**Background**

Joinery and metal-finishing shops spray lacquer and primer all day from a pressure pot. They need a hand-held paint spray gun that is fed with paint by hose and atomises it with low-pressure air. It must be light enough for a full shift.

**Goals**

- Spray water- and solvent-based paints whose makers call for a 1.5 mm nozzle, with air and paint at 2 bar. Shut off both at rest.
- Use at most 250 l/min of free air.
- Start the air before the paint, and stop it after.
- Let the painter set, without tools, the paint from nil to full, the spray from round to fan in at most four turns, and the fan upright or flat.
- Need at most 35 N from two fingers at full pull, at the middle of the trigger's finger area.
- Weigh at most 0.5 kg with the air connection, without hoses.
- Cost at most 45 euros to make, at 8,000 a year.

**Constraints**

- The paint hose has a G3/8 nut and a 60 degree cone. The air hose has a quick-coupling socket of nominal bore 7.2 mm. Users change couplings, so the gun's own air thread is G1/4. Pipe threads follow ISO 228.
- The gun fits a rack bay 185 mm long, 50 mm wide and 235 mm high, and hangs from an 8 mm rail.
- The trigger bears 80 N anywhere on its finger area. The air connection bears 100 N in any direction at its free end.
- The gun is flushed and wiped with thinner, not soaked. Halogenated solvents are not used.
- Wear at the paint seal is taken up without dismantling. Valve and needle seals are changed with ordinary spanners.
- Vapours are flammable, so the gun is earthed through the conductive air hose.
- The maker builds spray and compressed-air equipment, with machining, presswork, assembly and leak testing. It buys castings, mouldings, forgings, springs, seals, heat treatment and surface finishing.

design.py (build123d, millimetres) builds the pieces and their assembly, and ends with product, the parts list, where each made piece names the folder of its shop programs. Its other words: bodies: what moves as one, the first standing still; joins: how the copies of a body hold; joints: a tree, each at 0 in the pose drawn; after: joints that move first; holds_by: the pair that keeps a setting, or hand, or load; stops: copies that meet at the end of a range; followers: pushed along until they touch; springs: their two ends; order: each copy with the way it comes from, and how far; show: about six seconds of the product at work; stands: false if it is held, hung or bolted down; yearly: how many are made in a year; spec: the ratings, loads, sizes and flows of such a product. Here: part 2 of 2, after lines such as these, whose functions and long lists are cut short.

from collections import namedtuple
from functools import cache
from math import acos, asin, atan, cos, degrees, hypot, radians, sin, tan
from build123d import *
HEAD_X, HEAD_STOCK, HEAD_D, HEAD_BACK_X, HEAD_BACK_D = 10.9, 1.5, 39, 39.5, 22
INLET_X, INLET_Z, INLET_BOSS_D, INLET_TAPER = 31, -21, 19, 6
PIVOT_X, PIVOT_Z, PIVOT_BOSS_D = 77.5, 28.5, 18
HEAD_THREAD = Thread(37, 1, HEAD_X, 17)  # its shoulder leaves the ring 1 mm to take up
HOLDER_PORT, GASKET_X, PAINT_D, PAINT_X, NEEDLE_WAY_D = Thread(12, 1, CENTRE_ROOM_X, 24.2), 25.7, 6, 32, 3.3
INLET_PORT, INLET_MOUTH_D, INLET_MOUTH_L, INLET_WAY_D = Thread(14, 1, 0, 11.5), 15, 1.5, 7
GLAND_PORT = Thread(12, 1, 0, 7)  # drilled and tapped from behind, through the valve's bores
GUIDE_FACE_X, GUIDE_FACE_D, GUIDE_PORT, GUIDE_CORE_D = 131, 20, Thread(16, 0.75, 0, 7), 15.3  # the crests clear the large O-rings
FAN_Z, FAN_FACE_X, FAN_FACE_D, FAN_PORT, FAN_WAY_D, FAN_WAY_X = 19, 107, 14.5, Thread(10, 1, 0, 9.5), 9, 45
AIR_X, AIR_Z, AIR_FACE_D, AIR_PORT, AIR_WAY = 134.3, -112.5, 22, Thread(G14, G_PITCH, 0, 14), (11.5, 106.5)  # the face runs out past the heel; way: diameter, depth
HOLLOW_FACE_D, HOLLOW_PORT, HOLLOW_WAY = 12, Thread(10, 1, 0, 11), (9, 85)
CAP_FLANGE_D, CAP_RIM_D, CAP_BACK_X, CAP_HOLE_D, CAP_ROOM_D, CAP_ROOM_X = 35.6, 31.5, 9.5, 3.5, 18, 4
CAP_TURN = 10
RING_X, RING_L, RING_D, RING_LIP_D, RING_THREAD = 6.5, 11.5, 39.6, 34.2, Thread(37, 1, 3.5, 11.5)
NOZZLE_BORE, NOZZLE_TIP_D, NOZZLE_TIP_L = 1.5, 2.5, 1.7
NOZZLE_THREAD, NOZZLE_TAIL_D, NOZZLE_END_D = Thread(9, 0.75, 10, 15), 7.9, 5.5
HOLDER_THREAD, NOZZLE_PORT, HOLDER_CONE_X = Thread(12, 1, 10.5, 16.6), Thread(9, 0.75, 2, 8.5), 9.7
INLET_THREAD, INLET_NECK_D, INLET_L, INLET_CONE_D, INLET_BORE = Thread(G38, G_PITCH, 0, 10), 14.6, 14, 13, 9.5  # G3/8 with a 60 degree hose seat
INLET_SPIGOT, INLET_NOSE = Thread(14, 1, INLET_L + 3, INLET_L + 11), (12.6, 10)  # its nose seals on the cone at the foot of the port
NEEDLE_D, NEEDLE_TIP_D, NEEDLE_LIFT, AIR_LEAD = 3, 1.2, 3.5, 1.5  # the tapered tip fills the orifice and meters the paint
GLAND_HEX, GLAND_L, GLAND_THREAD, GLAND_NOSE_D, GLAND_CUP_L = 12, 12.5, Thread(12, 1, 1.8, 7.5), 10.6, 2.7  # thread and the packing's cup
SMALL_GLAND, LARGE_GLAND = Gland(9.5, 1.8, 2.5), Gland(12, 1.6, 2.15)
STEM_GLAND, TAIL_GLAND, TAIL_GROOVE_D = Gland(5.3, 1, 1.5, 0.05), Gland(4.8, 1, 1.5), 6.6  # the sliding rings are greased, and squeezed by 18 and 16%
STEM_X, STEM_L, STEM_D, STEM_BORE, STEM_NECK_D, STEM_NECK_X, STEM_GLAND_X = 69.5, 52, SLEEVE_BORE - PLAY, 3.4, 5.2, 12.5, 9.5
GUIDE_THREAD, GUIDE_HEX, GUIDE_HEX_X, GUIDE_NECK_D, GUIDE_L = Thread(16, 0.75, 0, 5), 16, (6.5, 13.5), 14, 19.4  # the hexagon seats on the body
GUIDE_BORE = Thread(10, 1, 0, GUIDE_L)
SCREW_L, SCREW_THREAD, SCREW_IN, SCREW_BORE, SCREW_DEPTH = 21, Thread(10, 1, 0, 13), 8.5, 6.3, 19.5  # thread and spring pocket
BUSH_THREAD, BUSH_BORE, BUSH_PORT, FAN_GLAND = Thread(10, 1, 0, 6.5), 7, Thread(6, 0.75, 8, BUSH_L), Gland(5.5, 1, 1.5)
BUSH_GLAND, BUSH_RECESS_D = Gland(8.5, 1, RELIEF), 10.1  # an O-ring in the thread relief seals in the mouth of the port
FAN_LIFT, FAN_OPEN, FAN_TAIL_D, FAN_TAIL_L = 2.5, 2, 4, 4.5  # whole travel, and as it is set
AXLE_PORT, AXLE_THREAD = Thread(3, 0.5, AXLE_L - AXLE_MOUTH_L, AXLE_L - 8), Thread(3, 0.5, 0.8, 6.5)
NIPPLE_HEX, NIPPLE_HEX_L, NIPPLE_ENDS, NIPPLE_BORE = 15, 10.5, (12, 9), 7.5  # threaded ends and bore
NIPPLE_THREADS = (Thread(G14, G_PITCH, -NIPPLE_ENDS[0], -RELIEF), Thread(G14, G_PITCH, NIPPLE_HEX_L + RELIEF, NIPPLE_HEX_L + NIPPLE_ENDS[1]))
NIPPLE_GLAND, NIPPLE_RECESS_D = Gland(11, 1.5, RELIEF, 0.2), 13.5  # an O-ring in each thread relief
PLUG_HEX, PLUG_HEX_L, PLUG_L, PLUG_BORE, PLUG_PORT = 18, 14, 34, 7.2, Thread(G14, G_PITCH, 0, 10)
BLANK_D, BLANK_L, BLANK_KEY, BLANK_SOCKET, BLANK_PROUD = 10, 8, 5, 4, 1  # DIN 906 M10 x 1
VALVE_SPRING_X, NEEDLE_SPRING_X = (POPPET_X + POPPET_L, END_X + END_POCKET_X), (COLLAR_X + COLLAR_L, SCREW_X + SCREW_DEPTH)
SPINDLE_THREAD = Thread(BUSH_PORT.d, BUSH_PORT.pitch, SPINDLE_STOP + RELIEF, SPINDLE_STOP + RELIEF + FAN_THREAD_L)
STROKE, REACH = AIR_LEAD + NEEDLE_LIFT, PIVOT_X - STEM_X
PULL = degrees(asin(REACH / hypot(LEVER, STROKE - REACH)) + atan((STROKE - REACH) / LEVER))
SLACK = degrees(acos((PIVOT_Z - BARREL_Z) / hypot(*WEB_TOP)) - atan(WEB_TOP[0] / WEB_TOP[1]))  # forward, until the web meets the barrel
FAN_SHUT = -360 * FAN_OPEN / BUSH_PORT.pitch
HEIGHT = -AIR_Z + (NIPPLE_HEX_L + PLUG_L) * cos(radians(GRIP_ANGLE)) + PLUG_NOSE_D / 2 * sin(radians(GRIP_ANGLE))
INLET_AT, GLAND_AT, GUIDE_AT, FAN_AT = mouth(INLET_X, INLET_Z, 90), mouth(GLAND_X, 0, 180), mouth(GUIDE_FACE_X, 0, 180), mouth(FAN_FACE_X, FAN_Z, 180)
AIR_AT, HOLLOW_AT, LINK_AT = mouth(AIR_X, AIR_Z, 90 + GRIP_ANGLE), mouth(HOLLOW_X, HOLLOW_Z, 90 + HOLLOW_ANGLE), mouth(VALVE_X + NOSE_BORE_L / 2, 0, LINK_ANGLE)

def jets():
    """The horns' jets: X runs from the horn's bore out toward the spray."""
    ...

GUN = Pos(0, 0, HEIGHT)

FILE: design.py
def made(name, material, finish, male=(), female=()):
    threads = [{"male": t in male, "d": t.d, "pitch": t.pitch, "from": [t.start, 0, 0], "to": [t.end, 0, 0]} for t in (*male, *female)]
    return {name: {"folder": name.lower().replace(" ", "_"), "material": material, "finish": finish, **({"threads": threads} if threads else {})}}

def port(thread, at):
    start, end = ((at * Pos(x, 0, 0)).position for x in thread[2:])
    return {"male": False, "d": thread.d, "pitch": thread.pitch, "from": start, "to": end}


def o_ring(sizes):
    return {"bought": f"ORING {sizes.d}x{sizes.cord}", "material": "rubber NBR"}


def point(x, z=0, y=0):
    return [x, y, z + HEIGHT]


def way(at, sign=-1):
    return list(Plane(at).x_dir * sign)


ALUMINIUM, BRASS, STAINLESS, WIRE = "aluminium 6061-T6", "brass C360", "stainless steel 303", "stainless steel 304"
FRONT, BACK, AIR_IN = [-1, 0, 0], [1, 0, 0], list((GUN * AIR_AT * Pos(2 - NIPPLE_HEX_L - PLUG_L, 0, 0)).position)

pieces = {
    # Body and cap are forged soft, and brought to T6 before they are machined
    # Cap ring, packing screw, valve sleeve and end cap, guide screw, fan bush and coupling plug are nickel-plated, which is shown as chrome
    **made("Body", ALUMINIUM, "#adadad paint", [HEAD_THREAD], [HOLDER_PORT]),  # the finish is a resin-bonded PTFE coat, cured below the ageing heat
    **made("Air cap", ALUMINIUM, "chrome"),
    **made("Cap ring", ALUMINIUM, "chrome", female=[RING_THREAD]),
    **made("Cap seal", "foam", "white plastic"),  # closed-cell polyethylene, which bears thinners
    **made("Nozzle", STAINLESS, "stainless steel", [NOZZLE_THREAD]),
    **made("Nozzle holder", BRASS, "brass", [HOLDER_THREAD], [NOZZLE_PORT]),
    **made("Holder gasket", "foam", "white plastic"),  # expanded PTFE gasket sheet
    **made("Paint inlet", STAINLESS, "stainless steel", [INLET_THREAD, INLET_SPIGOT]),
    **made("Needle", STAINLESS, "stainless steel"),
    **made("Needle collar", BRASS, "brass"),
    **made("Packing", "PTFE", "white plastic"),
    **made("Packing screw", ALUMINIUM, "chrome", [GLAND_THREAD]),
    **made("Valve sleeve", ALUMINIUM, "chrome"),
    **made("Valve seat", "PTFE", "white plastic"),
    **made("Valve end cap", ALUMINIUM, "chrome"),
    **made("Valve stem", BRASS, "chrome"),
    **made("Valve spring", WIRE, "stainless steel"),
    **made("Needle spring", WIRE, "stainless steel"),
    **made("Guide screw", ALUMINIUM, "chrome", [GUIDE_THREAD], [GUIDE_BORE]),
    **made("Quantity screw", ALUMINIUM, "aluminium", [SCREW_THREAD]),
    **made("Fan bush", ALUMINIUM, "chrome", [BUSH_THREAD], [BUSH_PORT]),
    **made("Fan spindle", BRASS, "chrome", [SPINDLE_THREAD]),
    **made("Fan knob", ALUMINIUM, "aluminium"),
    **made("Trigger", "structural steel S355", "chrome"),
    **made("Axle", WIRE, "stainless steel", female=[AXLE_PORT]),
    **made("Axle screw", WIRE, "stainless steel", [AXLE_THREAD]),
    **made("Nipple", ALUMINIUM, "black", NIPPLE_THREADS),  # anodised and dyed; its threads and shoulders stay bare, and earth the gun through the air hose
    **made("Coupling plug", ALUMINIUM, "chrome", female=[PLUG_PORT]),
    "Blanking plug": {"bought": "taper screw plug DIN906 M10x1, steel, hexagon socket 5", "material": "mild steel S235", "finish": "zinc steel", "grams": 3.9,
                      "threads": [{"male": True, "d": BLANK_D, "pitch": HOLLOW_PORT.pitch, "taper": "1:16", "from": [0, 0, 0], "to": [0, 0, -BLANK_L]}]},
    "Small O-ring": o_ring(SMALL_GLAND), "Large O-ring": o_ring(LARGE_GLAND), "Stem O-ring": o_ring(STEM_GLAND), "Tail O-ring": o_ring(TAIL_GLAND),
    "Fan O-ring": o_ring(FAN_GLAND), "Bush O-ring": o_ring(BUSH_GLAND), "Nipple O-ring": o_ring(NIPPLE_GLAND),
}
pieces["Body"]["threads"] += [port(INLET_PORT, INLET_AT), port(GLAND_PORT, GLAND_AT), port(GUIDE_PORT, GUIDE_AT), port(FAN_PORT, FAN_AT),
                              port(AIR_PORT, AIR_AT), port(HOLLOW_PORT, HOLLOW_AT)]


def screwed(name, moves, z, thread, lift, **more):
    """A knob or ring that screws along X; lift is its travel forward and back."""
    return {"name": name, "type": "screw", "on": "frame", "moves": moves, "at": point(0, z), "axis": BACK, "pitch": thread.pitch,
            "range": [360 * mm / thread.pitch for mm in lift], **more}


def put(names, side, travel):
    return {"put": names.split(", "), "from": side, "travel": travel}


def stretched(*rings):
    return {"put": list(rings), "in_place": "opened"}  # a soft ring is stretched or folded into its groove


product = {
    "name": "Pressure-fed paint spray gun",
    "yearly": 8000,
    "stands": False,
    "pieces": pieces,
    "bodies": {
        "frame": ["Body-1"],
        "trigger": ["Trigger-1"],
        "stem": ["Valve stem-1", "Stem O-ring-1"],
        "needle": ["Needle-1", "Needle collar-1"],
        "quantity knob": ["Quantity screw-1"],
        "fan knob": ["Fan spindle-1", "Fan knob-1", "Fan O-ring-1"],
        "ring": ["Cap ring-1"],
        "cap": ["Air cap-1"],
    },
    "joins": [["Needle collar-1", "Needle-1", "press"], ["Fan knob-1", "Fan spindle-1", "press"], ["Valve seat-1", "Valve sleeve-1", "press"],
              # These are screwed onto their seats; the glue is an anaerobic compound that locks the thread
              ["Axle screw-1", "Axle-1", "glue"], *[[copy, "Body-1", "glue"] for copy in ("Paint inlet-1", "Nozzle holder-1", "Fan bush-1", "Blanking plug-1")]],
    # The packing screw is a setting too: a spanner wedges the packing into its cone until it closes on the needle, and takes up 1 mm of wear.
    "joints": [
        {"name": "trigger", "type": "hinge", "on": "frame", "moves": "trigger", "at": point(PIVOT_X, PIVOT_Z), "axis": [0, -1, 0], "range": [-SLACK, PULL]},
        {"name": "air valve", "type": "slide", "on": "frame", "moves": "stem", "at": point(STEM_X), "axis": BACK, "range": [0, STROKE]},
        {"name": "needle", "type": "slide", "on": "frame", "moves": "needle", "at": point(0), "axis": BACK, "range": [0, NEEDLE_LIFT]},
        screwed("quantity", "quantity knob", 0, SCREW_THREAD, (-NEEDLE_LIFT, SCREW_IN + 0.5), comes_out=True, holds_by=["Needle spring-1", "Quantity screw-1"]),
        screwed("fan", "fan knob", FAN_Z, SPINDLE_THREAD, (-FAN_OPEN, FAN_LIFT - FAN_OPEN), holds_by=["Fan O-ring-1", "Fan bush-1"]),
        screwed("ring", "ring", 0, RING_THREAD, (HEAD_X - RING_X - RING_L - 0.5, 0), comes_out=True),
        {"name": "cap", "type": "hinge", "on": "frame", "moves": "cap", "at": point(0), "axis": BACK, "after": {"ring": -90}, "holds_by": ["Cap ring-1", "Air cap-1"]},
    ],
    "followers": [{"joint": "air valve", "between": ["Valve stem-1", "Trigger-1"], "toward": -1},
                  {"joint": "needle", "between": ["Needle collar-1", "Valve stem-1"], "toward": -1}],
    "stops": [{"joint": "air valve", "at": 0, "between": ["Valve stem-1", "Valve seat-1"]},
              {"joint": "needle", "at": 0, "between": ["Needle-1", "Nozzle-1"]},
              {"joint": "needle", "at": NEEDLE_LIFT, "between": ["Needle collar-1", "Quantity screw-1"]},
              {"joint": "trigger", "at": -SLACK, "between": ["Trigger-1", "Body-1"]},
              {"joint": "trigger", "at": PULL, "between": ["Trigger-1", "Valve sleeve-1"]},
              {"joint": "quantity", "at": -360 * NEEDLE_LIFT, "between": ["Quantity screw-1", "Needle collar-1"]},
              {"joint": "fan", "at": FAN_SHUT, "between": ["Fan spindle-1", "Body-1"]},
              {"joint": "fan", "at": FAN_SHUT + 360 * FAN_LIFT / BUSH_PORT.pitch, "between": ["Fan spindle-1", "Fan bush-1"]},
              {"joint": "ring", "at": 0, "between": ["Cap ring-1", "Air cap-1"]}],
    "springs": [{"copy": "Valve spring-1", "from": ["stem", point(VALVE_SPRING_X[0])], "to": ["frame", point(VALVE_SPRING_X[1])]},
                {"copy": "Needle spring-1", "from": ["needle", point(NEEDLE_SPRING_X[0])], "to": ["quantity knob", point(NEEDLE_SPRING_X[1])]}],
    "order": [
        {"put": ["Body-1"]},
        put("Paint inlet-1", way(INLET_AT), 15),
        put("Blanking plug-1", way(HOLLOW_AT), 15),
        {"group": "nipple", "steps": [{"put": ["Nipple-1"]}, stretched("Nipple O-ring-1", "Nipple O-ring-2")]},
        put("@nipple", way(AIR_AT), 15),
        put("Coupling plug-1", way(AIR_AT), 15),
        put("Holder gasket-1", FRONT, 20),
        put("Nozzle holder-1", FRONT, 20),
        stretched("Cap seal-1"),
        put("Nozzle-1", FRONT, 15),
        {"put": ["Packing-1"], "path": [[18, 0, 0], [0, -25, 0]]},
        {"put": ["Packing screw-1"], "path": [[12, 0, 0], [0, -25, 0]]},
        {"group": "sleeve", "steps": [{"put": ["Valve sleeve-1"]}, put("Valve seat-1", BACK, 25), stretched("Small O-ring-1", "Large O-ring-1")]},
        put("@sleeve", BACK, 75),
        {"group": "stem", "steps": [{"put": ["Valve stem-1"]}, stretched("Stem O-ring-1")]},
        put("@stem", BACK, 80),
        put("Valve spring-1", BACK, 50),
        {"group": "end cap", "steps": [{"put": ["Valve end cap-1"]}, stretched("Large O-ring-2", "Tail O-ring-1")]},
        put("@end cap", BACK, 35),
        put("Guide screw-1", BACK, 25),
        {"group": "fan control", "steps": [
            {"put": ["Fan spindle-1"]}, stretched("Fan O-ring-1"), put("Fan bush-1", BACK, 32), stretched("Bush O-ring-1"), put("Fan knob-1", BACK, 8)]},
        put("@fan control", BACK, 110),
        {"put": ["Trigger-1"], "path": [[-6, 0, 0], [0, 0, -42], [0, -30, 0]]},
        put("Axle-1", [0, -1, 0], 30),
        put("Axle screw-1", [0, 1, 0], 10),
        {"group": "needle", "steps": [{"put": ["Needle-1"]}, put("Needle collar-1", BACK, 32)]},
        put("@needle", BACK, 155),
        put("Needle spring-1", BACK, 30),
        put("Quantity screw-1", BACK, 25),
        put("Air cap-1", FRONT, 15),
        put("Cap ring-1", FRONT, 30),
    ],
    "show": [{"move": {"ring": -90}, "seconds": 0.4}, {"move": {"cap": 90 - CAP_TURN}, "seconds": 0.8}, {"move": {"ring": 0}, "seconds": 0.4},
             {"move": {"fan": -540}, "seconds": 0.8}, {"move": {"trigger": PULL}, "seconds": 0.8}, {"move": {"trigger": 0}, "seconds": 0.6},
             {"move": {"quantity": -540}, "seconds": 0.8}, {"move": {"trigger": PULL * 0.65}, "seconds": 0.7}, {"move": {"trigger": 0}, "seconds": 0.6}],
    "spec": {
        "size": [160, 40, 200], "grams": 493,
        "mates": [["Paint inlet-1", "G3/8"], ["Nipple-1", "G1/4"]],
        "loads": [{"in": "Body-1", "bar": 2}, {"joint": "trigger", "newtons": 80}],
        "work": [{"drive": "trigger", "by": "finger", "out": "needle", "travel": NEEDLE_LIFT}],
        "flows": [
            {"of": "air", "bar": 2, "in": AIR_IN, "out": point(1, (CAP_HOLE_D + NOZZLE_TIP_D) / 4),
             "open": {"trigger": PULL}, "shut": {"trigger": 0}},
            {"of": "air", "bar": 2, "in": AIR_IN, "out": list((GUN * Rot(CAP_TURN, 0, 0) * jets()[0] * Pos(2, 0, 0)).position),
             "open": {"trigger": PULL}, "shut": {"trigger": PULL, "fan": FAN_SHUT}},
            {"of": "paint", "bar": 2, "in": point(INLET_X, INLET_Z - INLET_L + 2), "out": point(0.5), "open": {"trigger": PULL}, "shut": {"trigger": 0}, "bore": NOZZLE_BORE}],
    },
}
